Hi, the university's prosthetics teaching lab wants a tendon-driven right hand for its students: four fingers that wrap things against the palm, no thumb. They'll bolt it to their own forearm rigs, run it and take it apart, so everybody has to see what moves inside, but no adult finger may get into the works. It's ten a year, and I'd like parts and labour under €3,000 a hand. Our own prototype shop makes it. There's no money for production tooling, and one technician does all the assembly.

Keep it under 275 mm from wrist face to longest fingertip, 105 mm wide, 55 mm deep and 400 g. It should close within 2 seconds round whatever shape it meets, and open again on command. It has to lift 0.5 kg on the middle of any one finger's first segment, or on the four fingertips together. With the power cut it must keep holding a 5 kg bag hung over the middles of all four first segments. A 20 N knock on a fingertip mustn't break it. If the battery dies in a grip, somebody must be able to open the hand with ordinary hand tools.

The forearm end is fixed: a flat face 65 mm wide, four M3 screws on a 57.4 x 22.5 mm rectangle, and two 3 mm dowels 57.4 mm apart, 10.5 mm behind the palm-side screws. It supplies 12 V at no more than 2 A, plus two command lines, through a four-pole plug with 2 mm pitch. It's for dry, clean rooms only.

---

**What one finger has to pull**

The longest first segment is 48 mm, so 0.5 kg on its middle asks 4.9 N x 24 mm = 118 N mm at the knuckle. The opening springs add up to 30 and the finger's weight about 10, which makes 158 N mm. On four tips each finger carries 1.2 N about 86 mm out, or 105 N mm before the same additions.

The 5 kg bag is the heavier case: 12.3 N x 24 mm + 40 = 334 N mm per finger. With a tendon 6.5 mm from the knuckle axis that is 51 N, or 206 N for four fingers. I size the drive to pull 160 N and to hold 250 N.

**Four fingers that stop at different moments**

A motor for each finger would adapt well, but at €3,000 a hand I don't want to buy and fit four motors, four reductions and four driver circuits. A rigid bar pulling all four tendons stops when the first finger touches. So one motor draws a floating body toward the wrist. It carries two pulleys, 47.5 mm apart. One tendon loop joins little and ring finger, the other middle and index. Each pulley balances two fingers, and the body's tilt balances the pairs.

The drive cord pulls on a roller pin. If that pin rode along a slot, 7.6 mm off centre it would give one pair 66% of the pull. Instead it hangs in two straps from a pivot in line with the pulley axles, so each pair gets half at any tilt. The straps meet a spacer at 25 degrees, where the pulleys differ by 47.5 x sin 25 = 20 mm, about one full closure.

The body is two 2 mm plates of 7075 aluminium, 5 mm apart. It has no rails; the tendons and the cord carry it.

**Wrapping instead of curling**

At 160 N in the cord each tendon has 40 N. Equal radii at all three joints would give the short end link the highest force and curl the tip off the object. The radii therefore fall from 6.5 to 4.5 to 2.4 mm, which gives 260, 180 and 96 N mm. The tendon takes one full turn round each free acetal pulley, so it can't lift off as the joint bends.

Two torsion springs at each joint open the finger. A knuckle pair holds 14 N mm straight against 10 of weight; stiffer springs would take more of the grip. Stainless pins carry the joints, with bronze bushes at the knuckles and middle joints.

**Holding a bag with no current**

A spur gearbox wastes less power but runs backward under load, so it needs a brake. A single-start worm locks by itself. With module 0.4 on a 6.4 mm pitch diameter its slope is 0.0625, so it locks from a friction of about 0.06. I pay for that with an efficiency of about 37%.

The motor gives 0.04 N m at 1500 rpm. Through 34 teeth that is 0.04 x 34 x 0.37 = 0.50 N m, and on a cord radius of 3.1 mm, 162 N. A fist takes 20.7 mm of cord, 383 degrees of the spool, or 1.45 s at 44 rpm. The winding needs 4 ohm x 1.6 A + 3.9 V = 10.3 V. This is short-time duty: the board limits current to 1.8 A and cuts the motor off at 70 °C.

Holding 250 N puts 775 N mm / 6.8 mm = 114 N on the wheel's teeth, with 244 MPa at the root if one tooth takes it all. That is too much for bronze, so worm and wheel are case-hardened 16MnCr5.

Both spool bearings stand behind the wheel, which leaves the spool's front free for the release. This overhang costs bearing load: I estimate 720 N on the needle bearing and 370 N on the ball bearing, against 1730 and 430 allowed at rest.

**Seen but not touched**

An open palm exposes the worm, and an opaque cover hides the lesson. A flat 2 mm polycarbonate sheet, milled to shape, needs no mould. Four first segments press a gripped object with about 40 N, which goes through the sheet into the rim. The sheet lies 1 mm in front of the floating body's screw tips.

A slot of 10 x 18 mm over the spool is the emergency release. The technician takes off its lid, backs off the spool's screw four turns and draws the spool off its hexagon with long-nose pliers. A 12 mm fingertip dips 6 - √(36 - 25) = 2.7 mm into the slot, and the nearest screw head is 3.5 mm down. So a firm finger would stop 0.8 mm short even without a lid, but soft flesh may bulge further, and a finger thinner than 10 mm would enter.

The lid is clear too, milled from 4 mm polycarbonate. Its plug fills the slot, so it can't swing round its single hex screw, which goes through the cover into a post of the palm shell. That is one more step in an emergency, but the spool's screw takes the same 1.5 mm key. At the wrist, 27 x 16 mm would be open beside the motor, so the palm shell has a 2 mm wall there.

**Many shapes, few of each**

The palm, back, knuckle block and twelve phalanges come in eleven shapes. Injection moulds for them would never pay back at ten hands a year, and a milled aluminium palm would be heavier and slow to cut. Powder-printed PA12 gives hollow links, spring pockets and ribs at no extra cost. It asks for drilled or reamed holes where pins fit, except for the printed taper in the far cheek of each knuckle, and for melted-in inserts or trapped nuts where screws go. Ring and index fingers are identical, and the three large fingers share their end phalanx and pads.

The pads are printed in flexible TPU and bonded into pockets. Pulleys, pins and bushes are turned. Motor, bearings, screws, inserts and sockets are bought.

The knuckle block is a separate piece on the end of the palm. A 20 N backward knock on the longest tip gives 20 x 122 = 2440 N mm at its joint. Its three M3 screws stand 10.5 mm inside the back edge, so each takes about 77 N if they share evenly.

**Cord, wires and the order they go in**

The tendons are 0.8 mm braided polyethylene, good for 550 N, and the drive cord is 1 mm, good for 800 N. The driver board lies behind the palm floor, where its sensor faces a magnet on the spool shaft. Nine leads join it to the motor, and the four-pole socket opens at the wrist.

The drive goes in from behind, then worm, wheel, shaft and spool. The floating body is laid in from the front, and the knuckle block is screwed on. Each finger is built from its tip inward. Middle and ring go on first, because their knuckle pins pass through their neighbours' places. Then the board and the back cover go on. The tendons are threaded last, through windows in the fingers' backs, and clamped in the fingertips, where they can be tightened later. The palm cover and then its lid close the hand.

**Check against the brief**

- Length 247 of 275 mm, width 92 of 105 mm, depth 47 of 55 mm over the lid's screw head: met.
- Mass: to be weighed. My sum is about 348 g, under 400. Without the palm cover and its screws it is about 320 g, above my first estimate of 300.
- Closing in 2 s: met, 1.45 s at rated speed.
- Adapting to shapes: met in layout. Opening: to be tested, since the knuckle springs have only 4 N mm to spare over the longest finger's weight; if friction takes that, they must be stiffer.
- 0.5 kg on one first segment: met, 158 of 260 N mm. On four tips: met, 145 of 260 at the knuckle, and about 40% of what the outer joints can give. Both are by calculation, without tendon friction.
- 5 kg bag without power: 206 of 250 N by calculation, to be tested. It relies on the worm's friction, so worm and wheel run in lithium grease without MoS2.
- 20 N knock: not yet met in a locked grip, otherwise to be tested, above all sideways. One that forces a finger of a locked grip open may ask 20 x 102 / 6.5 = 314 N of its tendon and four times that of the cord, over its 800 N. An overload clutch at the spool has to be worked out.
- Opening without power: to be tested. A hex key and long-nose pliers are enough in principle, but with a grip locked the pull may reach 125 N by estimate, and a large object can cover the slot or the lid's screw. Then the clamp screws in the fingertips' backs have to free the tendons, with their end knots cut off, at the cost of a new threading. This too has to be tried on a loaded grip before the lab gets its first hand.
- Works visible: met for the drive and the cords, while the spool's bearings and most of the joints' springs are hidden. Will the lab accept seeing those only when the hand is apart? Out of reach: met for the drive, with the lid on. Round the motor's end at most √(11.5² + 12.5²) - 11 = 6 mm stays open, at the corners, too little for an adult finger. The ways round the fingers' pulleys are 3.5 mm wide, too narrow as well.
- Taking apart: to be tested. Screws and clips come undone, but the joint pins are pressed into nylon, which may loosen with repeated removal.
- Forearm face, dowels and plug: met, 65 mm wide, M3 inserts on 57.4 x 22.5 mm, 3 mm dowel holes 57.4 mm apart and 10.5 mm behind the palm-side inserts, four poles at 2 mm pitch.
- 12 V and 2 A: met, with the motor limited to 1.8 A and 0.035 A for the electronics, together 1.84 A.
- Dry rooms: met, and the joints have no seals.
- Price: not costed, so the €3,000 isn't shown: quotes and working hours, with any outside printing and hardening, have to be added up before release. Printing, one motor and shared finger parts serve it. Rubber pads would need six small moulds and the worm wheel a hob, tooling that the brief has no money for. So the pads are printed in flexible TPU, whose grip is to be tested, and the wheel is cut with a single-point fly tool ground in the shop, which takes longer and needs a trial.

Two weak spots are my trade-offs. A straight fingertip presses with only about 3 N. In a full fist three fingertips land on the cover before their middle joints reach 90 degrees. A hard ball in mid-palm may bend the cover onto the floating body. This stays open: across 80 mm, 40 N on one point bends the sheet about 1 mm with clamped edges and 2 mm with free ones, and it has 1 mm of room. So it must be thicker or stand further forward. The knuckle block's two pegs have 0.4 mm of play, about as much as the prints may scatter, so their holes must be printed smaller and reamed to fit.

design.py (build123d, millimetres) builds the pieces and their assembly, and ends with product, the parts list, where each made piece names the folder of its shop programs. Its other words: bodies: what moves as one, the first standing still; joins: how the copies of a body hold; joints: a tree, each at 0 in the pose drawn; after: joints that move first; holds_by: the pair that keeps a setting, or hand, or load; stops: copies that meet at the end of a range; couples: gears, screws, belts and cables; springs: their two ends; cables: drawn only; order: each copy with the way it comes from, and how far; show: about six seconds of the product at work; stands: false if it is held, hung or bolted down; mounted: what a wall, door or bench holds; part_of: the larger machine; yearly: how many are made in a year; spec: the ratings, loads, sizes and flows of such a product; drives: what moves each axis; tools: tool points with their payload. Part 1 of 3:

FILE: design.py
"""Underactuated prosthetic right hand with a clear palm cover: one motor closes four fingers through a floating body."""

import functools
import math
from collections import namedtuple

from build123d import *

# z runs from the wrist face to the fingertips, x toward the index finger; the palm faces -y.

# ---------------------------------------------------------------- palm shell and its covers
PALM_LENGTH = 125
PALM_HALF = 46
WRIST_HALF = 32.5
LITTLE_FLARE = (41, 28, 22)  # where the wrist starts to widen, hollow radius, round radius
INDEX_FLARE = (38, 28, 7)
CAVITY_STEPS = [(25, 0), (25, 45.5), (30, 50.5), (30, 65.5)]  # half width, z
CAVITY_HALF, CAVITY_FULL_Z = 40, 86
RIM_HOLE = 3
RIM_HOLES = [(-28.5, 10), (28.5, 10), (-28.5, 30), (28.5, 30), (-40, 68.5), (41, 84.5), (-41, 114.5), (41, 114.5)]
RIB_THICK = 1.8  # under the tab of the motor plate
WRIST_WALL = 2  # closes the wrist end beside the motor
RIM_Y, FLOOR_Y, SEAM_Y = -14.5, 2, 4.5  # rim, front and back of the floor; the flat palm cover clears the floating body's screws
BOSS_Y, BOSS_D = 8.5, 7.4  # screw bosses behind the floor
WRIST_CROWN, KNUCKLE_CROWN, CROWN_FALLS_Z = 28.5, 16.5, 48  # back of the hand
CROWN_FULLNESS, COVER_WALL, COVER_SECTIONS = 2.6, 1.4, 33
COVER_SCREWS = [(-28.7, SEAM_Y, 20), (28.7, SEAM_Y, 20), (-30, BOSS_Y, 100), (30, BOSS_Y, 100)]
COVER_SEAT = 2  # wall under a screw's head
PALM_COVER, PALM_COVER_LAP, PALM_COVER_ROUND = 2, 1.5, 2  # clear sheet; its top edge laps the knuckle block and bears on it
COVER_PEG_Z, COVER_PEG_D, COVER_PEG_HOLE = 20, 2.5, 2.9  # two pegs on the rim locate it
RELEASE_SLOT, RELEASE_WIDTH = 18, 10  # in the palm cover, over the spool: long-nose pliers pass it on both sides of the flange
LID_LENGTH, LID_WIDTH, LID_Z = 32, 15, 42.5  # a clear lid keeps fingers out of that slot
LID_SCREW, LID_POST_D, LID_HEAD_D, LID_SINK = (-6, 53), 6.5, 5.2, 1  # x, z of its screw: the post stands between the worm's way in and the drive cord
NUT_FLATS, NUT_TRAP, NUT_BOSS_D, PALM_SCREW = 5.2, 2.3, 8.4, 25  # the palm cover takes M2.5 nylon screws; their nuts are trapped behind the rim
RIM_WALL, RIM_POCKETS = 1.5, [(35, 46), (54, 96), (103, 110)]  # the rim is hollow from behind between these heights; the back cover's lips stand on its upper web
SHOULDER_Z, COLLAR_Z = 15.5, 121  # at the wrist and at the knuckles the shell has the hand's full depth
BACK_RIB, BACK_RIB_Y, CROSS_RIB_HALF = 1.8, 13, 31  # ribs behind the floor
FLOOR_RECESS = 0.9  # from behind, between those ribs
WRIST_X, WRIST_ROWS, WRIST_DOWEL_Y, WRIST_DOWEL_D = 28.7, (-10.5, 12), 0, 3  # four M3 inserts and two ISO 2338 dowel holes for the forearm adapter
WRIST_INSERTS = [(side * WRIST_X, y) for side in (-1, 1) for y in WRIST_ROWS]
INSERT_LENGTH = {2: 4, 2.5: 4, 3: 6}
PRINT_GAP, PRINT_WALL = 0.3, 0.8
LEAD_IN, SMALL_CHAMFER = 0.3, 0.2
CLEARANCE = {2: 2.2, 2.5: 2.7, 3: 3.2}  # ISO 273 fine
WIDE_CLEARANCE = {2: 2.5, 2.5: 2.9, 3: 3.4}  # over inserts in a printed piece

# ---------------------------------------------------------------- knuckle block
KNUCKLE_FACE_Y, KNUCKLE_ROUND, KNUCKLE_END_ROUND = -6, 5, 3.8
RAMP_TOP_Z, RAMP_RADIUS = 132.3, 11
KNUCKLE_BACK_RADIUS = 32
KNUCKLE_STEPS = [(-46, 141.5), (-41.8, 137.6), (-26.4, 146.8), (-23.3, 145.2), (-1.2, 149.4), (11.7, 148.8), (24.5, 145.2), (35.7, 144.6)]  # from x, top z
OUTER_FIN_X = -43.9
KNUCKLE_SLOT = 12.6
CORE_Y, CORE_WALL = (-4, 11), 1.5  # the block is cored from its foot under the three large fingers, to this wall under their springs
# The screws stand inside the joint's face, 10 mm from its back and 20 from the rim: a knock on a fingertip pulls each with 80 N
KNUCKLE_SCREWS_X, KNUCKLE_SCREW_Y, KNUCKLE_SEAT, KNUCKLE_BOSS = (-23.8, 0, 23.8), 6, 4, 9
PEG_D, PEG_LENGTH, PEG_X, PEG_Y = 2.8, 3, 43, -7

# ---------------------------------------------------------------- fingers
# length: to the next axis or the tip; shoulder: from the axis to the link's full width; palm: axis to palm face,
# which is also the radius of its cheeks; back: axis to back, at both ends; pad_at: from the axis.
Link = namedtuple("Link", "length width shoulder palm back pad pad_at")
# edge, crown, floor: heights from the finger's axis; the floor is that of the tendon's groove
Pad = namedtuple("Pad", "shape width length edge crown floor")
Finger = namedtuple("Finger", "x z heel links")

FIRST_PAD = Pad("chamfered", 17, 31, 5.2, 7.2, 4.2)
SECOND_PAD = Pad("barrel", 14, 9.2, 5.2, 6.8, 2.3)
END_PAD = Pad("tip", 9, 16.4, 5.2, 6.8, None)
LITTLE_FIRST_PAD = Pad("chamfered", 13, 27.2, 4.8, 6.8, FIRST_PAD.floor)
LITTLE_SECOND_PAD = Pad("chamfered", 11, 6.8, 4.6, 5.6, SECOND_PAD.floor)
LITTLE_END_PAD = Pad("tip", 8.2, 17.4, 4.5, 6.2, None)

FIRST = Link(44, 19.6, 6, 5.2, (8.6, 7.4), FIRST_PAD, 6.4)
SECOND = Link(20.5, 17.6, FIRST.palm, 5.2, (7.3, 7), SECOND_PAD, 5.5)
END = Link(30, 16, SECOND.palm, 5.2, (6.9, 5.6), END_PAD, 5.5)
LONG_FIRST = FIRST._replace(length=48, pad_at=8)
LONG_SECOND = SECOND._replace(length=24, pad_at=7.3)
LITTLE_FIRST = Link(38.5, 15.5, 6, 4.8, (8.6, 7.5), LITTLE_FIRST_PAD, 6.4)
LITTLE_SECOND = Link(16.5, 14.8, LITTLE_FIRST.palm, 4.3, (7.4, 7.2), LITTLE_SECOND_PAD, 5.1)
LITTLE_END = Link(29.5, 14, LITTLE_SECOND.palm, 4.8, (6.6, 5.2), LITTLE_END_PAD, 4.7)

HEEL, LITTLE_HEEL = 6.7, 4.6  # knuckle axis to the floor of its slot
FINGERS = {
    "little": Finger(-35.3, 134, LITTLE_HEEL, (LITTLE_FIRST, LITTLE_SECOND, LITTLE_END)),
    "ring": Finger(-12.3, 140, HEEL, (FIRST, SECOND, END)),
    "middle": Finger(11.7, 145, HEEL, (LONG_FIRST, LONG_SECOND, END)),
    "index": Finger(35.7, 140, HEEL, (FIRST, SECOND, END)),
}
FLEXION = 90
LANDING = {"little": 69, "ring": 83, "index": 81}  # bend of the middle joint at which a fist's fingertip lands on the palm cover or its screw
TONGUE, TONGUE_BACK = 11, 8.5
EAR_GAP, EAR_RIM = 5.8, 0.75  # on the palm side each ear has a rim, at least so thick, over its spring
FORK_BACK = 5.2  # axis to the back wall of a fork
FORK_SLIT, FORK_SLIT_Z = 0.8, (-2.5, 1)  # at a middle joint that wall is slit along both cheeks
EDGE_ROUND, BACK_ROUND = 0.9, 0.27  # the latter as a part of the link's width
STOP_LAND = 1  # the cheeks' flats begin this far from the axis
SHOULDER_RELIEF, RELIEF_WIDTH = 0.5, 0.8  # the latter as a part of the shoulder's distance from the axis
PAD_BED, GLUE_GAP, PAD_SKIN = 3.2, 0.1, 1  # axis to the floor of a pad's pocket; TPU round the tendon's groove
PAD_WALL = 1.2  # between a pad's pocket and the link's hollow
PIN_D, KNUCKLE_PIN_D = 2.5, 3
PIN_PRESS, PIN_RUN = 0.03, 0.1  # the cheeks are reamed under their pin; pulleys and a fingertip's ears are drilled over what they turn on
BUSH_PRESS, BUSH_RUN = 0.05, 0.03  # a bush is turned over its seat in the ears, and reamed over its pin
PIN_KNURL, PULL_THREAD, PULL_HOLE = 2, 1.6, 4
LONG_PIN, MEDIUM_PIN, SHORT_PIN = 20, 18, 16
PIN_TAPER, PIN_TAPER_LENGTH = 1 / 6, (LONG_PIN - KNUCKLE_SLOT) / 2  # a knuckle pin's far end
CLAMP_Z, CLAMP_Y, CLAMP_WELL, END_HOLLOW = 16, 3.6, 6.8, 10.5  # tendon clamp in the back of a fingertip
KNOT_POCKET = 3

# Music wire, at most 1260 MPa in a fist, half its strength. A pair holds a knuckle straight with 14 N mm, against 10 of the
# longest finger's weight, and an outer joint with 8; room: the width that a pair and its pulley take
Spring = namedtuple("Spring", "wire outside preload room")
KNUCKLE_SPRING, FINGER_SPRING = Spring(0.5, 10.4, 80, 8.6), Spring(0.45, 7.8, 50, 8.1)
SPRING_TURNS, SPRING_LEG, SPRING_GAP = 4, 8.7, 0.02
FUNNEL, KNUCKLE_FUNNEL = 1.3, 0.6  # lead-in for the springs' legs

# The tendon's radius falls toward the tip, so that all three pads press in a wrapping grasp: 40 N of tendon give 260, 180 and 96 N mm.
# arbor: a boss inside each ear, which carries a spring; bush: the seat of a bronze tube through both ears, which turns on the pin.
# 50 N across the longest fingertip press the nylon with 36 MPa at the knuckle, 27 at the middle joint and 24 at the end joint
Sheave = namedtuple("Sheave", "tendon_r outside arbor pin bush tongue spring")
KNUCKLE_SHEAVE = Sheave(6.5, 13.8, 8.3, KNUCKLE_PIN_D, 4.5, KNUCKLE_SLOT - 2 * PRINT_GAP, KNUCKLE_SPRING)
MIDDLE_SHEAVE = Sheave(4.5, 10, 5.8, PIN_D, 4, TONGUE, FINGER_SPRING)
END_SHEAVE = Sheave(2.4, 7.6, 5.8, PIN_D, None, TONGUE, FINGER_SPRING)
SHEAVES = (KNUCKLE_SHEAVE, MIDDLE_SHEAVE, END_SHEAVE)
SHEAVE_WIDTH, SHEAVE_GROOVE = 2.9, 1.85
SHEAVE_WAY = SHEAVE_WIDTH + 2 * PRINT_GAP
WINDOW = 3  # each side of an axis the back is open, so that a hook can lead the tendon round its pulley
TENDON, CORD = 0.8, 1
TENDON_Y = -KNUCKLE_SHEAVE.tendon_r  # the plane of the tendons and the floating body
TENDON_WAY = 2.2  # the tendon stays in view, sunk in a groove of this width
TENDON_ROOM = 1  # free beyond a tendon's line where the strands cross in a bent joint, and at the root of a pad
PAD_KEEL = TENDON_WAY + 2 * PAD_SKIN

# ---------------------------------------------------------------- floating body
Bearing = namedtuple("Bearing", "bore outside width inner")
BEARING_683, BEARING_695, BEARING_MF106 = Bearing(3, 7, 3, 4.3), Bearing(5, 13, 4, 7.6), Bearing(6, 10, 2.5, 7.2)
BODY_WIDTH, BODY_LOW_Z, BODY_HIGH_Z, BODY_ROUND = 60, 87, 114.5, 7
BODY_PLATE, BODY_GAP = 2, 5
SLOT_WIDTH, SLOT_TOP_Z, SLOT_LOW_Z, SLOT_RADIUS = 51, 96.2, 89.9, 106
BODY_SCREW_X, BODY_SCREW_Z = 7.5, 105.3  # a washer under each head keeps the tip level with its nut, away from the palm cover
PULLEY_X, PULLEY_Z, PULLEY_D, PULLEY_CORD_R = 23.75, 109.5, 27, 11.75
PULLEY_WIDTH, PULLEY_DISH_D, PULLEY_DISH_SLOPE, PULLEY_LIP_D = 4.4, 21.2, 0.7, 5.8
PULLEY_GROOVE, PULLEY_MOUTH = 1.1, 3.6  # a slack tendon stays between the plates, and the V leads it back to the root
PULLEY_SEAT_D = BEARING_683.outside - 0.08  # between the plates, the bearing can't leave its seat
AXLE_D, AXLE_COLLAR_D, AXLE_RING_BORE = 3, 4.2, 3.1
SLIP = 0.01  # off a shaft that is pushed in by hand
ROLLER_D, ROLLER_HEAD_D, ROLLER_HEAD, ROLLER_END = 3, 7, 1.2, 1
ROLLER_WAIST_D, ROLLER_WAIST_R = 2.7, 2  # for the eye of the drive cord
END_PLAY = 0.2
# Between the plates the roller hangs in two straps from a pivot in line with the pulleys' axles. So it swings along the slot
# as the body tilts, both pulleys keep half of the pull, and the body stays in the middle of the palm
STRAP_THICK, STRAP_WIDTH, STRAP_EYE_D, STRAP_GAP = 1.5, 4, 6.4, 1.8
PIVOT_COLLAR_D, PIVOT_SEAT = 5.8, 1.2  # its seat in the front plate is blind
TILT = 25  # here the straps meet a spacer
Washer = namedtuple("Washer", "outside bore thick")
WASHER_M2, WASHER_M2_5, WASHER_M3 = Washer(5, 2.2, 0.3), Washer(6, 2.7, 0.5), Washer(7, 3.2, 0.5)  # ISO 7089
FRONT_PLATE_Y = TENDON_Y - BODY_GAP / 2  # their rear faces
REAR_PLATE_Y = TENDON_Y + BODY_GAP / 2 + BODY_PLATE
AXLE_RING_LENGTH = (BODY_GAP - BEARING_683.width) / 2
ROLLER_Z = SLOT_LOW_Z + ROLLER_D / 2 + END_PLAY
STRAP_LENGTH = PULLEY_Z - ROLLER_Z
ROLLER_WAIST = BODY_GAP / 2 + BODY_PLATE + END_PLAY  # from its head
ROLLER_GRIP = 2 * ROLLER_WAIST + WASHER_M3.thick  # head and washer are both wider than the slot

# ---------------------------------------------------------------- drive
MOTOR_X, MOTOR_Y, MOTOR_D, MOTOR_FACE_Z = -13.5, -2, 22, 26
# The winding, between two leads. At its rated point it takes 10.3 V of the 11.4 that the board leaves of 12, for the last half second
# of a grasp; the worm holds the rest of the time. The board limits a stall, 2.8 A at full voltage, to 1.8 A
VOLTS, MOTOR_OHMS, MOTOR_NM_PER_AMP, MOTOR_AMPS, LIMIT_AMPS, MOTOR_RPM = 12, 4, 0.025, 1.6, 1.8, 1500
MOTOR_VOLTS = MOTOR_OHMS * MOTOR_AMPS + MOTOR_NM_PER_AMP * MOTOR_RPM * math.pi / 30
MOTOR_PILOT_D, MOTOR_PILOT, MOTOR_SCREWS, MOTOR_THREAD = BEARING_MF106.outside, 0.5, 16, 3.5
MOTOR_SHAFT_D, MOTOR_SHAFT, MOTOR_FLAT = 3, 7, 1
MOTOR_PLATE, TAB_END_X, MOTOR_SINK_D = 3, 4.5, 4.5
BLOCK_LOW_Z = MOTOR_FACE_Z + MOTOR_PLATE
MF106_FLANGE_D, MF106_FLANGE = 11.2, 0.5  # this bearing takes the worm's thrust, 74 N rated, into the motor plate; the narrow, open type stays clear of the motor's pilot
WORM_SEAT_Z = BLOCK_LOW_Z + MF106_FLANGE
MODULE, PRESSURE_ANGLE, BACKLASH = 0.4, 20, 0.03  # the play comes off both worm and wheel
WHEEL_TEETH, WHEEL_WIDTH = 34, 3
ROOT_FILLET = 0.3 * MODULE
TOOTH_CASE, TOOTH_HRC = 0.1, 60  # wheel and worm are carbonitrided, and run in EP lithium grease without MoS2
WORM_PITCH_D = 6.4
WORM_JOURNAL, WORM_COLLAR_D, WORM_COLLAR, WORM_HUB_D = 2.4, 7, 0.8, 5.6
WORM_LENGTH, WORM_HUB, WORM_RELIEF, WORM_BORE, SET_SCREW_AT = 15.4, 6.5, 1.5, 6.4, 4.8  # from the journal's end; the bore stays clear of the motor shaft's end
WORM_Z = WORM_SEAT_Z - WORM_JOURNAL
WORM_D = WORM_PITCH_D + 2 * MODULE
WORM_ROOT_D = WORM_PITCH_D - 2.5 * MODULE
WORM_RELIEF_D, WORM_BORE_D = WORM_ROOT_D - 0.1, MOTOR_SHAFT_D + 0.02
WORM_CHAMFER = (WORM_D - WORM_RELIEF_D) / 2  # to below the root, so that the hardened thread ends in no feather edge
WORM_LEAD = math.pi * MODULE
LEAD_ANGLE = math.degrees(math.atan(MODULE / WORM_PITCH_D))  # 3.6 degrees: it locks from a friction of 0.06, and the grip holds without current
WHEEL_THROAT_D, WHEEL_D = MODULE * (WHEEL_TEETH + 2), MODULE * (WHEEL_TEETH + 2.5)
SPOOL_X = MOTOR_X + (WORM_PITCH_D + MODULE * WHEEL_TEETH) / 2
SPOOL_Z = 38
WORM_GROOVE_Z = SPOOL_Z - WORM_Z  # a groove faces the wheel's axis
SPOOL_D, SPOOL_BARREL_D = 8.6, 5.2
SPOOL_HUB_D, SPOOL_HUB, SPOOL_BARREL, SPOOL_FLANGE = 7.4, 2.8, 2.6, 2.2  # from the wheel forward
SPOOL_LENGTH = SPOOL_HUB + SPOOL_BARREL + SPOOL_FLANGE
SPOOL_AT = WHEEL_WIDTH / 2  # from the middle of the wheel
SPOOL_CORD_R = (SPOOL_BARREL_D + CORD) / 2
# The cord passes through a hole in the flange, and its spliced eye lies round a post in the spool's face, under the washer
EYE_R, EYE_GROOVE, EYE_DEPTH, CORD_HOLE_D, CORD_HOLE_DEPTH = 2.8, 1.5, 1.3, 1.4, 2.5
SPARE_TURNS = 0.5
# One hexagon keys wheel and spool to the shaft. To open a hand without power, the spool's screw is backed off four turns
# and the spool drawn off the hexagon with pliers, both through the slot in the palm cover
HEXAGON, HEXAGON_PLAY, HEXAGON_IN_SPOOL, SPOOL_SOCKET, SPOOL_PILOT = 5, 0.04, 1.6, 1.7, 2
SHAFT_HOLE = 5.6
SHAFT_FRONT = SPOOL_AT + HEXAGON_IN_SPOOL
# A black ring round the barrel leaves room for one layer of cord, which runs out through a channel above the ring's arm
KEEPER_D, KEEPER_BORE, KEEPER_ARM, KEEPER_PEG_Z = 11, 7.8, 2, 8.8
KEEPER_LENGTH, KEEPER_FLOOR = SPOOL_HUB + SPOOL_BARREL - 2 * END_PLAY, SPOOL_HUB - 2 * END_PLAY
KEEPER_Y = MOTOR_Y - SPOOL_AT - END_PLAY  # its back
MAGNET_D, MAGNET_LENGTH, MAGNET_SEAT_D, MAGNET_SEAT = 3, 1, 3.05, 0.8  # magnetised across its diameter
HOLDER_D, HOLDER_HEAD, HOLDER_STEM_D, HOLDER_STEM, HOLDER_HOLE_D = 5, 1.8, 1.9, 2, 2
# When the locked worm holds 250 N in the cord, the needle bearing carries 720 N of its 1730 at rest, and the 695 behind it 370 of its 430
NEEDLE_BORE, NEEDLE_OUTSIDE, NEEDLE_WIDTH, NEEDLE_D, NEEDLES, NEEDLE_WALL = 6, 10, 8, 1.5, 12, 0.5  # HK0608
NEEDLE_SEAT_D = NEEDLE_OUTSIDE - 0.02
BLOCK_FRONT_Y, BLOCK_BACK_Y = 0, 17
REAR_BEARING_Y = BLOCK_BACK_Y - BEARING_695.width
SHAFT_END_Y = BLOCK_BACK_Y + 1.8
BLOCK_FLANGE, BLOCK_BODY, BLOCK_NOSE = BLOCK_BACK_Y - BACK_RIB_Y, BLOCK_BACK_Y - SEAM_Y, BLOCK_BACK_Y - BLOCK_FRONT_Y  # heights from its back
BLOCK_HOLE, RETAINER_HOLE, BLOCK_DOWEL_HOLE = 6.5, 5, 3.2
BLOCK_X, BLOCK_FOOT_Z, BLOCK_BODY_TOP_Z, BLOCK_NOSE_D, BLOCK_EAR = (-23, 5), 37, 45.8, 13, 4
CROSS_RIB_Z = 50
BLOCK_SCREWS = [(-8, CROSS_RIB_Z), (5, CROSS_RIB_Z), (9.5, 33)]
PLATE_SCREWS_X, PLATE_SCREW_Y = (-19.5, -11.5), 11.5  # each side of the worm's axis
PLATE_DOWEL_X, PLATE_DOWEL_Y, PLATE_DOWEL_D, PLATE_DOWEL_FIT = 1.5, 9, 2, 0.02
RETAINER = (5.9, 5.9)  # x, z from the spool's axis; a washer here laps the rear bearing
Clip = namedtuple("Clip", "groove outside thick slot")
SHAFT_CLIP, ROLLER_CLIP = Clip(4, 9, 0.7, 0.8), Clip(2.3, 6, 0.6, 0.7)  # DIN 6799

# The floating body moves by the mean of what the four fingers take from open hand to fist, and by the stretch that presses their tips on the palm
FIST = {name: (FLEXION, LANDING.get(name, FLEXION), FLEXION) for name in FINGERS}
TENDON_STRETCH = 0.4
TRAVEL = sum(math.radians(bend) * sheave.tendon_r for bends in FIST.values() for bend, sheave in zip(bends, SHEAVES)) / len(FIST) + TENDON_STRETCH
SPOOL_TURN = math.degrees(TRAVEL / SPOOL_CORD_R)  # over a turn: the sensor gives the angle, and the controller stores the turn, which the locked worm keeps

# ---------------------------------------------------------------- driver board
BOARD_Y, BOARD_THICK = 23, 1  # its parts face the floor
BOARD_OUTLINE = [(-22, 13), (7.5, 13), (7.5, 2.5), (21.5, 2.5), (21.5, 50), (-22, 50)]
BOARD_HOLES = [(-18.5, 46.5), (18, 42), (18, 17.5)]
BOARD_POST_D = 6
HEAD_ROOM_D, HEAD_ROOM = 5, 2.1  # pockets in the back cover, over the heads of the board's screws
SOCKET_PITCH, SOCKET_DEPTH, SOCKET_HEIGHT = 2, 7.6, 5.5  # JST PH, side entry
MOTOR_SOCKET, WRIST_SOCKET = (-10, 13.8), (14.5, 3.3)  # x, z of their mouths
PLUG_LENGTH, PLUG_HEIGHT, PLUG_IN, PLUG_GRIP = 6.8, 4.2, 4.6, 0.06
LEAD_COLOURS = ("brown", "red", "orange", "green", "blue", "yellow", "grey", "white", "black")  # three phases; supply, ground and three signals of the Hall sensors; the thermistor
LEAD_D, LEAD_Z, LEAD_PITCH = 1, 3.2, 1.3

SIDES = (-1, 1)
CUT = Mode.SUBTRACT
ON_BASE = (Align.CENTER, Align.CENTER, Align.MIN)
UP, DOWN, FRONT, BACK, RIGHT, LEFT = (0, 0, 1), (0, 0, -1), (0, -1, 0), (0, 1, 0), (1, 0, 0), (-1, 0, 0)


# ================================================================ features that many pieces share
def slab(xs, ys, zs, mode=Mode.ADD):
    """A box between two values on each axis."""
    with Locations((min(xs), min(ys), min(zs))):
        Box(abs(xs[1] - xs[0]), abs(ys[1] - ys[0]), abs(zs[1] - zs[0]), align=Align.MIN, mode=mode)


def rod(start, way, d, length, mode=Mode.ADD):
    with Locations(Plane(start, z_dir=way)):
        Cylinder(d / 2, length, align=ON_BASE, mode=mode)


def hole(start, way, d, depth, lead_in=0.0, point=False):
    """A hole from a face, with a chamfered mouth and the drill's point if asked for."""
    rod(start, way, d, depth, CUT)
    if lead_in:
        with Locations(Plane(start, z_dir=way)):
            Cone(d / 2 + lead_in, d / 2, lead_in, align=ON_BASE, mode=CUT)
    if point:
        with Locations(Plane(Vector(start) + Vector(way) * depth, z_dir=way)):
            Cone(d / 2, 0, 0.3 * d, align=ON_BASE, mode=CUT)


def insert_hole(start, way, thread):
    hole(start, way, thread + 1, INSERT_LENGTH[thread] + 1)


def turned(profile):
    """Revolves (radius, z) points about z."""
    with BuildSketch(Plane.XZ) as half:
        Polygon(*profile, align=None)
    revolve(half.sketch, Axis.Z)


def both(width):
    return (-width / 2, width / 2)


def across(y):
    """The plane at y with x to the right and z up; it extrudes toward the palm."""
    return Plane.XZ.offset(-y)


# ================================================================ palm
def flare_angle(flare):
    return math.acos(1 - (PALM_HALF - WRIST_HALF) / (flare[1] + flare[2]))


def flare_end(flare):
    return flare[0] + (flare[1] + flare[2]) * math.sin(flare_angle(flare))


def half_width(z, flare):
    """The hand's edge at height z: wrist, a hollow arc, a round arc, palm."""
    start, hollow, crest = flare
    if z <= start + hollow * math.sin(flare_angle(flare)):
        return WRIST_HALF + hollow - math.sqrt(hollow**2 - max(z - start, 0) ** 2)
    return PALM_HALF - crest + math.sqrt(crest**2 - max(flare_end(flare) - z, 0) ** 2)


def crown(z):
    """The height of the back of the hand."""
    t = min(max((z - CROWN_FALLS_Z) / (COLLAR_Z - CROWN_FALLS_Z), 0), 1)
    return WRIST_CROWN + (KNUCKLE_CROWN - WRIST_CROWN) * t * t * (3 - 2 * t)


def back_section(z, left, right, low, high):
    """A full, rounded arch from left to right that stands on y = low."""
    middle = ((left + right) / 2, high)
    with BuildSketch(Plane.XY.offset(z)) as section:
        with BuildLine():
            Bezier((right, low), (right, high), middle, weights=(1, CROWN_FULLNESS, 1))
            Bezier(middle, (left, high), (left, low), weights=(1, CROWN_FULLNESS, 1))
            Line((left, low), (right, low))
        make_face()
    return section.sketch


def back_of_hand(wall=0.0):
    """The skin of the back; with a wall, the room under it."""
    past = 1 if wall else 0
    sections = []
    for k in range(COVER_SECTIONS):
        z = wall + (PALM_LENGTH + past - wall) * k / (COVER_SECTIONS - 1)
        left, right = (half_width(z, f) - wall * math.hypot(1, half_width(z + 0.5, f) - half_width(z - 0.5, f)) for f in (LITTLE_FLARE, INDEX_FLARE))
        sections.append(back_section(z, -left, right, SEAM_Y - past, crown(z) - wall).face())
    with BuildPart() as back:
        loft(sections)
    return back.part


def nut_trap(x, z):
    with BuildSketch(across(SEAM_Y + NUT_TRAP)) as hexagon:
        with Locations((x, z)):
            RegularPolygon(NUT_FLATS / 2, 6, major_radius=False)
    extrude(hexagon.sketch, NUT_TRAP, mode=CUT)
    hole((x, SEAM_Y, z), BACK, WIDE_CLEARANCE[3], WRIST_CROWN)


def palm_outline(plane, length):
    """Wrist, both flares and palm, as seen from the palm side."""
    with BuildSketch(plane) as outline:
        with BuildLine():
            for side, flare in ((-1, LITTLE_FLARE), (1, INDEX_FLARE)):
                turn_z = flare[0] + flare[1] * math.sin(flare_angle(flare))
                turn = (side * half_width(turn_z, flare), turn_z)
                Polyline((0, 0), (side * WRIST_HALF, 0), (side * WRIST_HALF, flare[0]))
                RadiusArc((side * WRIST_HALF, flare[0]), turn, side * flare[1])
                RadiusArc(turn, (side * PALM_HALF, flare_end(flare)), -side * flare[2])
                Polyline((side * PALM_HALF, flare_end(flare)), (side * PALM_HALF, length), (0, length))
        make_face()
    return outline.sketch


def rim_pockets(outline, cavity):
    """What is left of the rim inside its walls and the bosses round its holes."""
    with BuildSketch() as walled:
        add(cavity)
        offset(amount=RIM_WALL)
    with BuildSketch() as bands:
        for low, high in RIM_POCKETS:
            with Locations((0, (low + high) / 2)):
                Rectangle(2 * PALM_HALF, high - low)
    with BuildSketch(across(SEAM_Y)) as pockets:
        add(outline)
        offset(amount=-RIM_WALL)
        add(walled.sketch, mode=CUT)
        add(bands.sketch, mode=Mode.INTERSECT)
        with Locations(*RIM_HOLES):
            Circle(NUT_BOSS_D / 2, mode=CUT)
    return pockets.sketch


def make_palm_shell():
    inside = CAVITY_STEPS[0][0]
    with BuildPart() as shoulders:
        extrude(back_section(0, -WRIST_HALF, WRIST_HALF, SEAM_Y, WRIST_CROWN), SHOULDER_Z, dir=UP)
        slab(both(2 * inside), (SEAM_Y, WRIST_CROWN), (0, SHOULDER_Z), CUT)
    with BuildPart() as shell:
        extrude(palm_outline(across(SEAM_Y), PALM_LENGTH), SEAM_Y - RIM_Y, dir=FRONT)
        with BuildSketch(across(FLOOR_Y)) as cavity:
            with BuildLine():
                Polyline((0, 0), *CAVITY_STEPS)
                TangentArc((CAVITY_HALF, CAVITY_FULL_Z), CAVITY_STEPS[-1], tangent=(0, -1))
                Polyline((CAVITY_HALF, CAVITY_FULL_Z), (CAVITY_HALF, PALM_LENGTH), (0, PALM_LENGTH))
                mirror(about=Plane.YZ)
            make_face()
        extrude(amount=FLOOR_Y - RIM_Y, mode=CUT)
        extrude(rim_pockets(palm_outline(Plane.XY, PALM_LENGTH), cavity.sketch_local), SEAM_Y - RIM_Y - RIM_WALL, dir=FRONT, mode=CUT)
        for side in SIDES:
            rod((side * WRIST_X, RIM_Y, COVER_PEG_Z), FRONT, COVER_PEG_D, PALM_COVER - END_PLAY)
        chamfer(shell.edges().group_by(Axis.Y)[0], LEAD_IN)

        # a rib lies under the motor plate's tab; the drive goes in from behind
        motor_side = MOTOR_X + MOTOR_D / 2 + PRINT_GAP
        slab((motor_side, TAB_END_X + PRINT_GAP), (MOTOR_Y, FLOOR_Y), (MOTOR_FACE_Z - RIB_THICK, MOTOR_FACE_Z - END_PLAY))
        slab((-inside, motor_side), (FLOOR_Y, SEAM_Y), (0, MOTOR_FACE_Z), CUT)
        slab((-inside, TAB_END_X + PRINT_GAP), (FLOOR_Y, SEAM_Y), (MOTOR_FACE_Z - END_PLAY, BLOCK_LOW_Z + PRINT_GAP), CUT)
        for width, top in ((MF106_FLANGE_D, WORM_SEAT_Z), (MOTOR_SHAFT_D, MOTOR_FACE_Z + MOTOR_SHAFT)):
            slab([MOTOR_X + x for x in both(width + 2 * PRINT_GAP)], (FLOOR_Y, SEAM_Y), (MOTOR_FACE_Z, top + PRINT_GAP), CUT)
        hole((SPOOL_X, SEAM_Y, SPOOL_Z), FRONT, BLOCK_NOSE_D + 2 * END_PLAY, SEAM_Y - FLOOR_Y, LEAD_IN)
        hole((SPOOL_X + SPOOL_CORD_R, FLOOR_Y, SPOOL_Z + KEEPER_PEG_Z), BACK, KEEPER_ARM + 2 * END_PLAY, SEAM_Y - FLOOR_Y)  # for the cord keeper

        # a wall closes the wrist end beside the motor, and a post takes the screw of the release lid
        slab((motor_side, inside), (RIM_Y, FLOOR_Y), (0, WRIST_WALL))
        rod((LID_SCREW[0], FLOOR_Y, LID_SCREW[1]), FRONT, LID_POST_D, FLOOR_Y - RIM_Y)
        insert_hole((LID_SCREW[0], RIM_Y, LID_SCREW[1]), BACK, 2.5)

        # behind the floor: shoulders for the wrist's screws, a collar under the knuckle block, and ribs from it to the drive
        add(shoulders.part)
        extrude(back_section(COLLAR_Z, -PALM_HALF, PALM_HALF, SEAM_Y, KNUCKLE_CROWN), PALM_LENGTH - COLLAR_Z, dir=UP)
        slab(both(2 * CROSS_RIB_HALF), (SEAM_Y, BACK_RIB_Y), [CROSS_RIB_Z + z for z in both(BACK_RIB)])
        for x in KNUCKLE_SCREWS_X:
            slab((x - BACK_RIB / 2, x + BACK_RIB / 2), (SEAM_Y, BACK_RIB_Y), (CROSS_RIB_Z, COLLAR_Z))
            rod((x, KNUCKLE_SCREW_Y, PALM_LENGTH), DOWN, BOSS_D, KNUCKLE_BOSS)
            insert_hole((x, KNUCKLE_SCREW_Y, PALM_LENGTH), DOWN, 3)
        for left, right in zip(KNUCKLE_SCREWS_X, KNUCKLE_SCREWS_X[1:]):
            slab((left + BACK_RIB / 2, right - BACK_RIB / 2), (SEAM_Y - FLOOR_RECESS, SEAM_Y), (CROSS_RIB_Z + BLOCK_EAR, PALM_LENGTH - KNUCKLE_BOSS), CUT)

        # bosses, posts and lips
        for x, y, z in COVER_SCREWS + [(x, BACK_RIB_Y, z) for x, z in BLOCK_SCREWS]:
            if y > SEAM_Y:
                rod((x, SEAM_Y, z), BACK, BOSS_D, y - SEAM_Y)
            insert_hole((x, y, z), FRONT, 2.5)
        for x, z in BOARD_HOLES:
            rod((x, SEAM_Y, z), BACK, BOARD_POST_D, BOARD_Y - SEAM_Y)
            insert_hole((x, BOARD_Y, z), FRONT, 2)
        for side in (-1, 1):
            lip = PALM_HALF - COVER_WALL - PRINT_GAP
            slab((side * lip, side * (lip - 1.5)), (SEAM_Y, SEAM_Y + 1.5), (RIM_POCKETS[1][1], RIM_POCKETS[2][0]))
            hole((side * PEG_X, PEG_Y, PALM_LENGTH), DOWN, PEG_D + 2 * END_PLAY, PEG_LENGTH + 1, LEAD_IN)
            hole((side * WRIST_X, WRIST_DOWEL_Y, 0), UP, WRIST_DOWEL_D, 2 * WRIST_DOWEL_D, LEAD_IN, point=True)
        for x, y in WRIST_INSERTS:
            insert_hole((x, y, 0), UP, 3)
        for x, z in RIM_HOLES:
            hole((x, RIM_Y, z), BACK, RIM_HOLE, SEAM_Y - RIM_Y)
            if z < SHOULDER_Z:  # these nuts slide in from inside
                nut_trap(x, z)
                slab((x, math.copysign(inside, x)), (SEAM_Y, SEAM_Y + NUT_TRAP), (z - NUT_FLATS / 2, z + NUT_FLATS / 2), CUT)
    return shell.part


def well(x, y, z, d):
    """A recess from y to the back; near the hand's edge it opens to the side, and leaves no feather edge."""
    hole((x, y, z), BACK, d, WRIST_CROWN)
    if half_width(z, INDEX_FLARE if x > 0 else LITTLE_FLARE) - abs(x) < BOSS_D:
        slab((x, math.copysign(PALM_HALF + 1, x)), (y, WRIST_CROWN), (z - d / 2, z + d / 2), CUT)


def make_back_cover():
    """The back of the hand, over the spool's bearings and the board."""
    deep, nuts = WRIST_CROWN + 1, [(x, z) for x, z in RIM_HOLES if z > SHOULDER_Z]
    with BuildPart() as room:
        add(back_of_hand(COVER_WALL))
        for x, z in nuts:
            well(x, 0, z, NUT_BOSS_D)
        for x, y, z in COVER_SCREWS:
            well(x, y if y > SEAM_Y else 0, z, BOSS_D)
    with BuildPart() as cover:
        add(back_of_hand())
        add(room.part, mode=CUT)
        slab(both(2 * PALM_HALF + 2), (0, deep), (COLLAR_Z - END_PLAY, PALM_LENGTH + 1), CUT)
        for side in (-1, 1):
            slab((side * (CAVITY_STEPS[0][0] - END_PLAY), side * PALM_HALF), (0, deep), (-1, SHOULDER_Z + END_PLAY), CUT)
        for x, z in nuts:
            nut_trap(x, z)
        for x, y, z in COVER_SCREWS:
            hole((x, y - 1, z), BACK, WIDE_CLEARANCE[2.5], deep)
            well(x, y + COVER_SEAT, z, 5)
        for x, z in BOARD_HOLES:
            hole((x, BOARD_Y + BOARD_THICK, z), BACK, HEAD_ROOM_D, HEAD_ROOM)
        # openings in the wrist wall for the motor's end and the forearm's plug
        hole((MOTOR_X, MOTOR_Y, -1), UP, MOTOR_D + 2 * PRINT_GAP, COVER_WALL + 2)
        slab((WRIST_SOCKET[0] - 6.5, WRIST_SOCKET[0] + 6.5), (BOARD_Y - SOCKET_HEIGHT - 1, BOARD_Y + 0.5), (-1, COVER_WALL + 1), CUT)
    return cover.part


def make_palm_cover():
    """Keeps fingers and gripped things out of the worm, the cords and the floating body, and leaves them in view; z = 0 lies on the rim."""
    with BuildPart() as cover:
        extrude(palm_outline(Plane.XY, PALM_LENGTH + PALM_COVER_LAP), PALM_COVER, dir=UP)
        corners = cover.edges().filter_by(Axis.Z).group_by(Axis.Y)
        fillet(corners[0] + corners[-1], PALM_COVER_ROUND)
        for x, z in [*RIM_HOLES, LID_SCREW]:
            hole((x, z, 0), UP, RIM_HOLE, PALM_COVER)
        for side in SIDES:
            hole((side * WRIST_X, COVER_PEG_Z, 0), UP, COVER_PEG_HOLE, PALM_COVER)
        with BuildSketch():
            with Locations((SPOOL_X, SPOOL_Z)):
                SlotOverall(RELEASE_SLOT, RELEASE_WIDTH, rotation=90)
        extrude(amount=PALM_COVER, mode=CUT)
    return cover.part


def make_release_lid():
    """Its plug fills the release slot, so that it can't swing round its one screw; z = 0 lies on the rim."""
    plug = (RELEASE_SLOT - 2 * END_PLAY, RELEASE_WIDTH - 2 * END_PLAY, SPOOL_Z)
    with BuildPart() as lid:
        for low, (length, width, z) in ((0, plug), (PALM_COVER, (LID_LENGTH, LID_WIDTH, LID_Z))):
            with BuildSketch(Plane.XY.offset(low)):
                with Locations((SPOOL_X, z)):
                    SlotOverall(length, width, rotation=90)
            extrude(amount=PALM_COVER)
        hole((*LID_SCREW, 0), UP, RIM_HOLE, 2 * PALM_COVER)
        hole((*LID_SCREW, 2 * PALM_COVER), DOWN, LID_HEAD_D, LID_SINK)
    return lid.part


def knuckle_profile(x, top):
    """The block from the side: a ramp up from the rim, the stop face, a round top and the falling back."""
    with BuildSketch(Plane.YZ.offset(x)) as profile:
        with BuildLine():
            RadiusArc((RIM_Y, PALM_LENGTH), (KNUCKLE_FACE_Y, RAMP_TOP_Z), RAMP_RADIUS)
            back = (KNUCKLE_CROWN - KNUCKLE_BACK_RADIUS + math.sqrt(KNUCKLE_BACK_RADIUS**2 - (top - PALM_LENGTH) ** 2), top)
            Polyline((KNUCKLE_FACE_Y, RAMP_TOP_Z), (KNUCKLE_FACE_Y, top), back)
            RadiusArc(back, (KNUCKLE_CROWN, PALM_LENGTH), KNUCKLE_BACK_RADIUS)
            Line((KNUCKLE_CROWN, PALM_LENGTH), (RIM_Y, PALM_LENGTH))
        make_face()
        fillet(profile.vertices().group_by(Axis.Y)[-1], KNUCKLE_ROUND)
    return profile.sketch


def knuckle_step(x0, x1, top):
    with BuildPart() as step:
        extrude(knuckle_profile(x0, top), x1 - x0, dir=RIGHT)
        outer = [e for e in step.edges() if abs(abs(e.center().X) - PALM_HALF) < 0.01 and e.center().Z > PALM_LENGTH + 0.01]
        if outer:
            fillet(outer, KNUCKLE_END_ROUND)
    return step.part

def make_knuckle_block():
    starts = [x for x, top in KNUCKLE_STEPS] + [PALM_HALF]
    tall = max(top for x, top in KNUCKLE_STEPS) - PALM_LENGTH + 2
    with BuildPart() as above_cheek:
        slab((OUTER_FIN_X, starts[1] + 1), (RIM_Y, KNUCKLE_CROWN), (RAMP_TOP_Z + 0.3, PALM_LENGTH + tall))
        extrude(knuckle_profile(OUTER_FIN_X, KNUCKLE_STEPS[1][1]), 5, dir=RIGHT, mode=CUT)
    with BuildPart() as skin:
        extrude(back_section(PALM_LENGTH - 1, -PALM_HALF - 0.05, PALM_HALF + 0.05, SEAM_Y, KNUCKLE_CROWN + 0.05), tall, dir=UP)
        slab(both(2 * PALM_HALF + 2), (RIM_Y - 1, SEAM_Y), (PALM_LENGTH - 1, PALM_LENGTH - 1 + tall))
    with BuildPart() as block:
        for (x, top), x1 in zip(KNUCKLE_STEPS, starts[1:]):
            add(knuckle_step(x, x1, top))
        add(above_cheek.part, mode=CUT)
        add(skin.part, mode=Mode.INTERSECT)
        for finger in FINGERS.values():
            x, z = finger.x, finger.z
            slab((x - KNUCKLE_SLOT / 2, x + KNUCKLE_SLOT / 2), (RIM_Y, KNUCKLE_CROWN), (z - finger.heel, z + tall), CUT)
            slab((x - SHEAVE_WAY / 2, x + SHEAVE_WAY / 2), (RIM_Y, TENDON_Y + TENDON), (PALM_LENGTH, z), CUT)
            strand_room(KNUCKLE_SHEAVE, SHEAVE_WAY, -1, x, z)
            leg_pocket(KNUCKLE_SPRING, x, z, z - finger.heel, KNUCKLE_FUNNEL)
            coil_room(KNUCKLE_SPRING, x, z)
            sheave_room(KNUCKLE_SHEAVE, x, z)
            # each pin comes in from the nearer side of the hand, through a wider passage and a reamed cheek, and wedges in a printed taper
            way, deep = 1 if x > 0 else -1, PIN_TAPER_LENGTH + 1
            hole((x, 0, z), (way, 0, 0), KNUCKLE_PIN_D - PIN_PRESS, LONG_PIN / 2)
            hole((x + way * LONG_PIN / 2, 0, z), (way, 0, 0), WIDE_CLEARANCE[3], PALM_HALF)
            with Locations(Plane((x - way * KNUCKLE_SLOT / 2, 0, z), z_dir=(-way, 0, 0))):
                Cone(KNUCKLE_PIN_D / 2, (KNUCKLE_PIN_D - PIN_TAPER * deep) / 2, deep, align=ON_BASE, mode=CUT)
        for finger in (FINGERS[name] for name in LARGE_FINGERS):
            slab([finger.x + x for x in both(KNUCKLE_SLOT)], CORE_Y, (PALM_LENGTH, finger.z - SPRING_LEG - 1 - CORE_WALL), CUT)
        # the ramp is notched so that the little finger reaches its full bend
        little, first = FINGERS["little"], LITTLE_FIRST
        slab((little.x - first.width / 2 - PRINT_GAP, little.x + first.width / 2 + PRINT_GAP), (RIM_Y, KNUCKLE_FACE_Y), (little.z - first.palm - PRINT_GAP, little.z), CUT)
        slab((little.x - first.pad.width / 2 - PRINT_GAP, little.x + first.pad.width / 2 + PRINT_GAP), (RIM_Y, KNUCKLE_FACE_Y), (little.z - first.pad.crown - PRINT_GAP, little.z), CUT)
        for x in KNUCKLE_SCREWS_X:
            hole((x, KNUCKLE_SCREW_Y, PALM_LENGTH), UP, WIDE_CLEARANCE[3], KNUCKLE_SEAT)
            hole((x, KNUCKLE_SCREW_Y, PALM_LENGTH + KNUCKLE_SEAT), UP, 6.2, tall)
        for side in (-1, 1):
            rod((side * PEG_X, PEG_Y, PALM_LENGTH), DOWN, PEG_D, PEG_LENGTH)
        chamfer(block.edges().group_by(Axis.Z)[0], LEAD_IN)
    return block.part


# ================================================================ fingers: the origin is on a link's own axis, z along it
def sheave_room(sheave, x=0.0, z=0.0):
    rod((x - SHEAVE_WAY / 2, 0, z), RIGHT, sheave.outside + 2 * PRINT_GAP, SHEAVE_WAY, CUT)


def strand_room(sheave, width, way, x=0.0, z=0.0):
    """As a joint bends, each strand of its tendon swings through the palm-side corner of the other link: above the axis (way 1) or below it."""
    slab((x - width / 2, x + width / 2), (RIM_Y, 0), (z, z + way * (sheave.tendon_r + TENDON_ROOM)), CUT)


def coil_room(spring, x=0.0, z=0.0):
    rod((x - spring.room / 2, 0, z), RIGHT, spring.outside + 2 * END_PLAY, spring.room, CUT)


def leg_pocket(spring, x, z, mouth, funnel):
    """Below an axis at z: the springs' legs slide down a ramp at its mouth and lie on its back wall."""
    wall, floor = spring.outside / 2, z - SPRING_LEG - 1
    with BuildSketch(Plane.YZ.offset(x)) as pocket:
        Polygon((0, floor), (wall, floor), (wall, mouth - 1.5 * funnel), (wall + funnel, mouth), (0, mouth), align=None)
    extrude(pocket.sketch, spring.room / 2, both=True, mode=CUT)


def tongue(link, sheave, heel=None):
    """Two ears round the pulley and its springs; lips at their back hold the wound springs' legs in line while the joint is put together.

    At a knuckle a web joins them, whose heel stops the finger straight.
    """
    spring, shoulder, back = sheave.spring, link.shoulder, FORK_BACK - PRINT_GAP
    ear = heel - END_PLAY if heel else shoulder - PRINT_GAP
    coil, below = spring.outside / 2 + END_PLAY, -2 * HEEL
    with BuildPart() as ears:
        with BuildSketch(Plane.YZ):
            with BuildLine():
                if heel:
                    root = (PRINT_GAP - link.palm, shoulder)
                    tangent = math.atan2(shoulder, root[0]) + math.acos(ear / math.hypot(*root))
                    front = CenterArc((0, 0), ear, math.degrees(tangent), 270 - math.degrees(tangent))
                    Polyline((0, -ear), (1.5 * STOP_LAND, -heel), (TONGUE_BACK - 1.5, -heel))
                    RadiusArc((TONGUE_BACK - 1.5, -heel), (TONGUE_BACK, 1.5 - heel), -1.5)
                    Polyline((TONGUE_BACK, 1.5 - heel), (TONGUE_BACK, shoulder), root, front @ 0)
                else:
                    RadiusArc((-ear, 0), (0, -ear), -ear)
                    corner = (math.sqrt(max(back**2 - ear**2, 0)), -ear)
                    if corner[0] > 0.1:
                        Line((0, -ear), corner)
                    RadiusArc(corner, (back, 0), -back)
                    Polyline((back, 0), (back, shoulder), (-ear, shoulder), (-ear, 0))
            make_face()
        extrude(amount=TONGUE / 2, both=True)
        chamfer([e for e in ears.edges() if abs(e.center().X) > TONGUE / 2 - 0.01 and e.center().Z < shoulder - 0.01], LEAD_IN)
        if heel:
            rod((-sheave.tongue / 2, 0, 0), RIGHT, sheave.arbor, sheave.tongue)
        slab(both(EAR_GAP), (below, 0), (below, shoulder), CUT)
        if ear - coil < EAR_RIM:  # a small ear keeps its rim only at the root, as a gusset
            slab(both(spring.room), (below, 0), (below, math.sqrt(coil**2 - (ear - EAR_RIM) ** 2)), CUT)
        slab(both(spring.room), both(2 * coil), (below, 0), CUT)
        coil_room(spring)
        slab(both(SHEAVE_WAY), (0, sheave.outside / 2 + PRINT_GAP), (below, 0), CUT)
        slab(both(TENDON_WAY), (0, TONGUE_BACK), both(2 * WINDOW) if heel else (below, WINDOW), CUT)
    return ears.part


def ear_bore(sheave):
    return sheave.bush or sheave.pin + PIN_RUN


def arbors(sheave):
    """Each ear reaches in through its spring as far as the pulley, and bears over all that length."""
    for side in SIDES:
        face, way = (side * SHEAVE_WAY / 2, 0, 0), (side, 0, 0)
        with Locations(Plane(face, z_dir=way)):
            Cone(sheave.arbor / 2 - SMALL_CHAMFER, sheave.arbor / 2, SMALL_CHAMFER, align=ON_BASE)
        rod((face[0] + side * SMALL_CHAMFER, 0, 0), way, sheave.arbor, (TONGUE - SHEAVE_WAY) / 2 - SMALL_CHAMFER - LEAD_IN)
    hole((sheave.tongue / 2, 0, 0), LEFT, ear_bore(sheave), sheave.tongue, SMALL_CHAMFER)


def keel_bed(pad):
    """Axis to the underside of a pad below the tendon's groove."""
    return min(pad.floor - PAD_SKIN, PAD_BED) if pad.floor else PAD_BED


def hollow(link, spring, end):
    """The springs' legs lie on its back wall."""
    slab(both(spring.room), (PAD_WALL - keel_bed(link.pad), spring.outside / 2), (0, end), CUT)


def pad_pocket(link):
    start = link.pad_at - GLUE_GAP
    end = link.pad_at + link.pad.length + GLUE_GAP
    # a pocket runs out where it would leave less than a wall
    start = link.shoulder if start - link.shoulder < PRINT_WALL else start
    end = link.length - link.palm + 0.1 if link.pad.shape != "tip" and link.length - link.palm - end < PRINT_WALL else end
    slab(both(link.pad.width + 2 * GLUE_GAP), (-link.pad.crown, -PAD_BED), (start, end), CUT)
    slab(both(PAD_KEEL + 2 * GLUE_GAP), (-link.pad.crown, -keel_bed(link.pad)), (start, end), CUT)


def relieve_shoulders(link):
    """Each shoulder is set back over its axis: it swings clear of the cheek, and stops on its outer lands, where it can't wedge."""
    for side in SIDES:
        slab((side * TONGUE / 2, side * link.width), both(RELIEF_WIDTH * link.shoulder), (link.shoulder, link.shoulder + SHOULDER_RELIEF), CUT)


def forked_phalanx(link, heel=None):
    """A hollow link with a tongue and a fork. Its cheeks are round toward the palm, and square behind to stop the next link."""
    top = link.length + link.palm
    own, next_one = SHEAVES[:2] if heel else SHEAVES[1:]
    with BuildPart() as front:
        with BuildSketch(Plane.YZ) as side:
            with Locations((-link.palm, link.shoulder)):
                Rectangle(link.palm + STOP_LAND, top - link.shoulder, align=Align.MIN)
            with Locations((STOP_LAND, link.length - STOP_LAND)):
                Rectangle(2 * top, 2 * top, align=(Align.MAX, Align.MIN), mode=CUT)
                Circle(link.palm + STOP_LAND)
            with Locations((STOP_LAND, link.shoulder)):
                Rectangle(top, top, align=(Align.MAX, Align.MIN), mode=Mode.INTERSECT)
        extrude(amount=link.width / 2, both=True)
        fillet([e for e in front.edges() if abs(e.center().X) > link.width / 2 - 0.01 and e.center().Y < STOP_LAND - 0.01 and e.center().Z > link.shoulder + 0.01], EDGE_ROUND)
    with BuildPart() as back:
        with BuildSketch(Plane.YZ):
            with BuildLine():
                root, end = (link.back[0], link.shoulder), (link.back[1], top)
                Polyline(root, (STOP_LAND, link.shoulder), (STOP_LAND, top), end)
                TangentArc(root, end, tangent=(0, 1))
            make_face()
        extrude(amount=link.width / 2, both=True)
        fillet(back.edges().filter_by(GeomType.CIRCLE), BACK_ROUND * link.width)
    with BuildPart() as phalanx:
        add(front.part)
        add(back.part)
        add(tongue(link, own, heel))
        relieve_shoulders(link)
        slab(both(TONGUE + 2 * PRINT_GAP), (-link.palm - 1, FORK_BACK), (link.length - link.palm, top), CUT)
        slab(both(SHEAVE_WAY), (0, next_one.outside / 2 + PRINT_GAP), (link.length, top), CUT)
        slab(both(SHEAVE_WAY), (0, link.back[0]), (link.length - WINDOW, link.length + WINDOW), CUT)
        sheave_room(own)
        sheave_room(next_one, z=link.length)
        hollow(link, own.spring, SPRING_LEG + 1)
        hollow(link, next_one.spring, link.length)
        leg_pocket(next_one.spring, 0, link.length, link.length - link.palm, FUNNEL)
        slab(both(TENDON_WAY), (-link.palm - 1, PRINT_GAP - link.pad.floor), (0, link.length), CUT)
        strand_room(own, SHEAVE_WAY, 1)
        if 0 < link.pad_at - GLUE_GAP - own.tendon_r - TENDON_ROOM < PRINT_WALL:  # that room opens into the pad's pocket where it would leave less than a wall
            slab(both(SHEAVE_WAY), (RIM_Y, -keel_bed(link.pad)), (0, link.pad_at), CUT)
        pad_pocket(link)
        arbors(own)
        for side in SIDES:
            hole((side * link.width / 2, 0, link.length), (-side, 0, 0), next_one.pin - PIN_PRESS, link.width / 2, LEAD_IN)
            if heel:
                cheek = TONGUE / 2 + PRINT_GAP
                slab((side * cheek, side * (cheek - FORK_SLIT)), (0, link.back[0]), [link.length + z for z in FORK_SLIT_Z], CUT)
    return phalanx.part


def end_phalanx(link):
    """A round fingertip with a flat under its pad; the tendon runs through it to a clamp screw in its back, and ends in a stopper knot."""
    radius = link.width / 2
    centre = math.sqrt(radius**2 - (link.pad.width / 2 + 2 * GLUE_GAP) ** 2) - link.palm
    dome = link.length - radius
    with BuildPart() as phalanx:
        with BuildSketch(Plane.YZ):
            with BuildLine():
                Polyline((centre, link.length), (centre, link.shoulder), (centre + radius, link.shoulder), (centre + radius, dome))
                RadiusArc((centre + radius, dome), (centre, link.length), -radius)
            make_face()
        revolve(axis=Axis((0, centre, 0), UP))
        with BuildSketch(Plane.YZ):
            with BuildLine():
                relief = (-link.shoulder + 0.2, link.shoulder)  # clears the pad below it in a fist
                face = (-link.palm, link.palm + 0.2)
                tip = (centre, link.length + 0.2)
                Polyline((link.back[1], link.length + 0.2), tip)
                TangentArc((-link.palm, dome), tip, tangent=(0, 1))
                Polyline((-link.palm, dome), face, relief, (link.back[0], link.shoulder))
                TangentArc((link.back[0], link.shoulder), (link.back[1], link.length + 0.2), tangent=(0, 1))
            make_face()
        extrude(amount=link.width, both=True, mode=Mode.INTERSECT)
        add(tongue(link, END_SHEAVE))
        relieve_shoulders(link)
        pad_pocket(link)
        hollow(link, END_SHEAVE.spring, END_HOLLOW)
        arbors(END_SHEAVE)
        slab(both(TENDON_WAY), (0, radius + centre), (SPRING_LEG, CLAMP_Z - 2.8), CUT)
        hole((0, CLAMP_Y, CLAMP_Z), BACK, CLAMP_WELL, radius)
        hole((0, CLAMP_Y, CLAMP_Z + CLAMP_WELL / 2 + KNOT_POCKET / 4), BACK, KNOT_POCKET, radius)
        insert_hole((0, CLAMP_Y, CLAMP_Z), FRONT, 2.5)
    return phalanx.part


def make_first_phalanx():
    return forked_phalanx(FIRST, HEEL)


def make_long_first_phalanx():
    return forked_phalanx(LONG_FIRST, HEEL)


def make_little_first_phalanx():
    return forked_phalanx(LITTLE_FIRST, LITTLE_HEEL)


def make_second_phalanx():
    return forked_phalanx(SECOND)


def make_long_second_phalanx():
    return forked_phalanx(LONG_SECOND)


def make_little_second_phalanx():
    return forked_phalanx(LITTLE_SECOND)


def make_end_phalanx():
    return end_phalanx(END)


def make_little_end_phalanx():
    return end_phalanx(LITTLE_END)


def finger_pad(pad):
    """A printed TPU pad on its bonding face y = 0; where the tendon runs deep, a keel behind it carries the groove."""
    edge, top = PAD_BED - pad.edge, PAD_BED - pad.crown
    with BuildPart() as rubber:
        with BuildSketch(Plane.YZ):
            with BuildLine():
                start, end = (edge, 0), (edge, pad.length)
                Polyline(start, (0, 0), (0, pad.length), end)
                if pad.shape == "chamfered":
                    Polyline(start, (top, edge - top), (top, pad.length - edge + top), end)
                elif pad.shape == "barrel":
                    ThreePointArc(start, (top, pad.length / 2), end)
                else:
                    crest = (top, 0.3 * pad.length)
                    TangentArc(crest, start, tangent=(0, -1))
                    TangentArc(crest, end, tangent=(0, 1))
            make_face()
        extrude(amount=pad.width / 2, both=True)
        if pad.floor:
            slab(both(PAD_KEEL), (edge, PAD_BED - keel_bed(pad)), (0, pad.length))
            slab(both(TENDON_WAY), (top - 1, PAD_BED - pad.floor), (0, pad.length), CUT)
            slab(both(TENDON_WAY), (top - 1, PAD_BED), (0, TENDON_ROOM), CUT)
    return rubber.part


def make_first_pad():
    return finger_pad(FIRST_PAD)


def make_second_pad():
    return finger_pad(SECOND_PAD)


def make_end_pad():
    return finger_pad(END_PAD)


def make_little_first_pad():
    return finger_pad(LITTLE_FIRST_PAD)


def make_little_second_pad():
    return finger_pad(LITTLE_SECOND_PAD)


def make_little_end_pad():
    return finger_pad(LITTLE_END_PAD)


def pulley_bore(sheave):
    return (sheave.bush + BUSH_PRESS if sheave.bush else sheave.pin) + PIN_RUN


def finger_pulley(sheave):
    """The tendon takes one full turn round it."""
    face, rim = SHEAVE_WIDTH / 2, sheave.outside / 2
    half = [(pulley_bore(sheave) / 2, face), (rim, face), (rim, SHEAVE_GROOVE / 2), (sheave.tendon_r - TENDON / 2, SHEAVE_GROOVE / 2)]
    with BuildPart() as pulley:
        turned(half + [(r, -z) for r, z in reversed(half)])
    return pulley.part


def make_knuckle_pulley():
    return finger_pulley(KNUCKLE_SHEAVE)


def make_joint_pulley():
    return finger_pulley(MIDDLE_SHEAVE)


def make_end_pulley():
    return finger_pulley(END_SHEAVE)


def joint_bush(sheave):
    """Pressed through both ears and the pulley between them."""
    end, outside, bore = sheave.tongue / 2, (sheave.bush + BUSH_PRESS) / 2, (sheave.pin + BUSH_RUN) / 2
    with BuildPart() as bush:
        turned([(bore, -end), (outside, -end), (outside, end - SMALL_CHAMFER), (outside - SMALL_CHAMFER, end), (bore + SMALL_CHAMFER, end), (bore, end - SMALL_CHAMFER)])
    return bush.part


def make_knuckle_bush():
    return joint_bush(KNUCKLE_SHEAVE)


def make_middle_bush():
    return joint_bush(MIDDLE_SHEAVE)


def spring_x(spring):
    """Midway between the pulley and an ear."""
    return (SHEAVE_WIDTH + spring.room) / 4


def spring_radius(spring):
    return (spring.outside - spring.wire) / 2


def spring_rise(spring):
    return SPRING_TURNS * (spring.wire + SPRING_GAP)


def torsion_spring(spring):
    """Close wound about z, with its legs in line along y; bending the finger winds it tighter."""
    radius, rise, pitch = spring_radius(spring), spring_rise(spring), spring.wire + SPRING_GAP
    with BuildPart() as wire:
        with BuildLine() as path:
            coil = Helix(pitch, rise, radius, center=(0, 0, -rise / 2))
            Line((radius, -SPRING_LEG, -rise / 2), coil @ 0)
            Line(coil @ 1, (radius, SPRING_LEG, rise / 2))
        with BuildSketch(Plane((radius, -SPRING_LEG, -rise / 2), z_dir=BACK)):
            Circle(spring.wire / 2)
        sweep(path=path.line)
    return wire.part


def make_knuckle_spring():
    return torsion_spring(KNUCKLE_SPRING)


def make_finger_spring():
    return torsion_spring(FINGER_SPRING)


def joint_pin(length):
    """Knurled for PIN_KNURL at the end that goes in last, where it bites into the nylon cheek."""
    return make_pin(PIN_D, length)
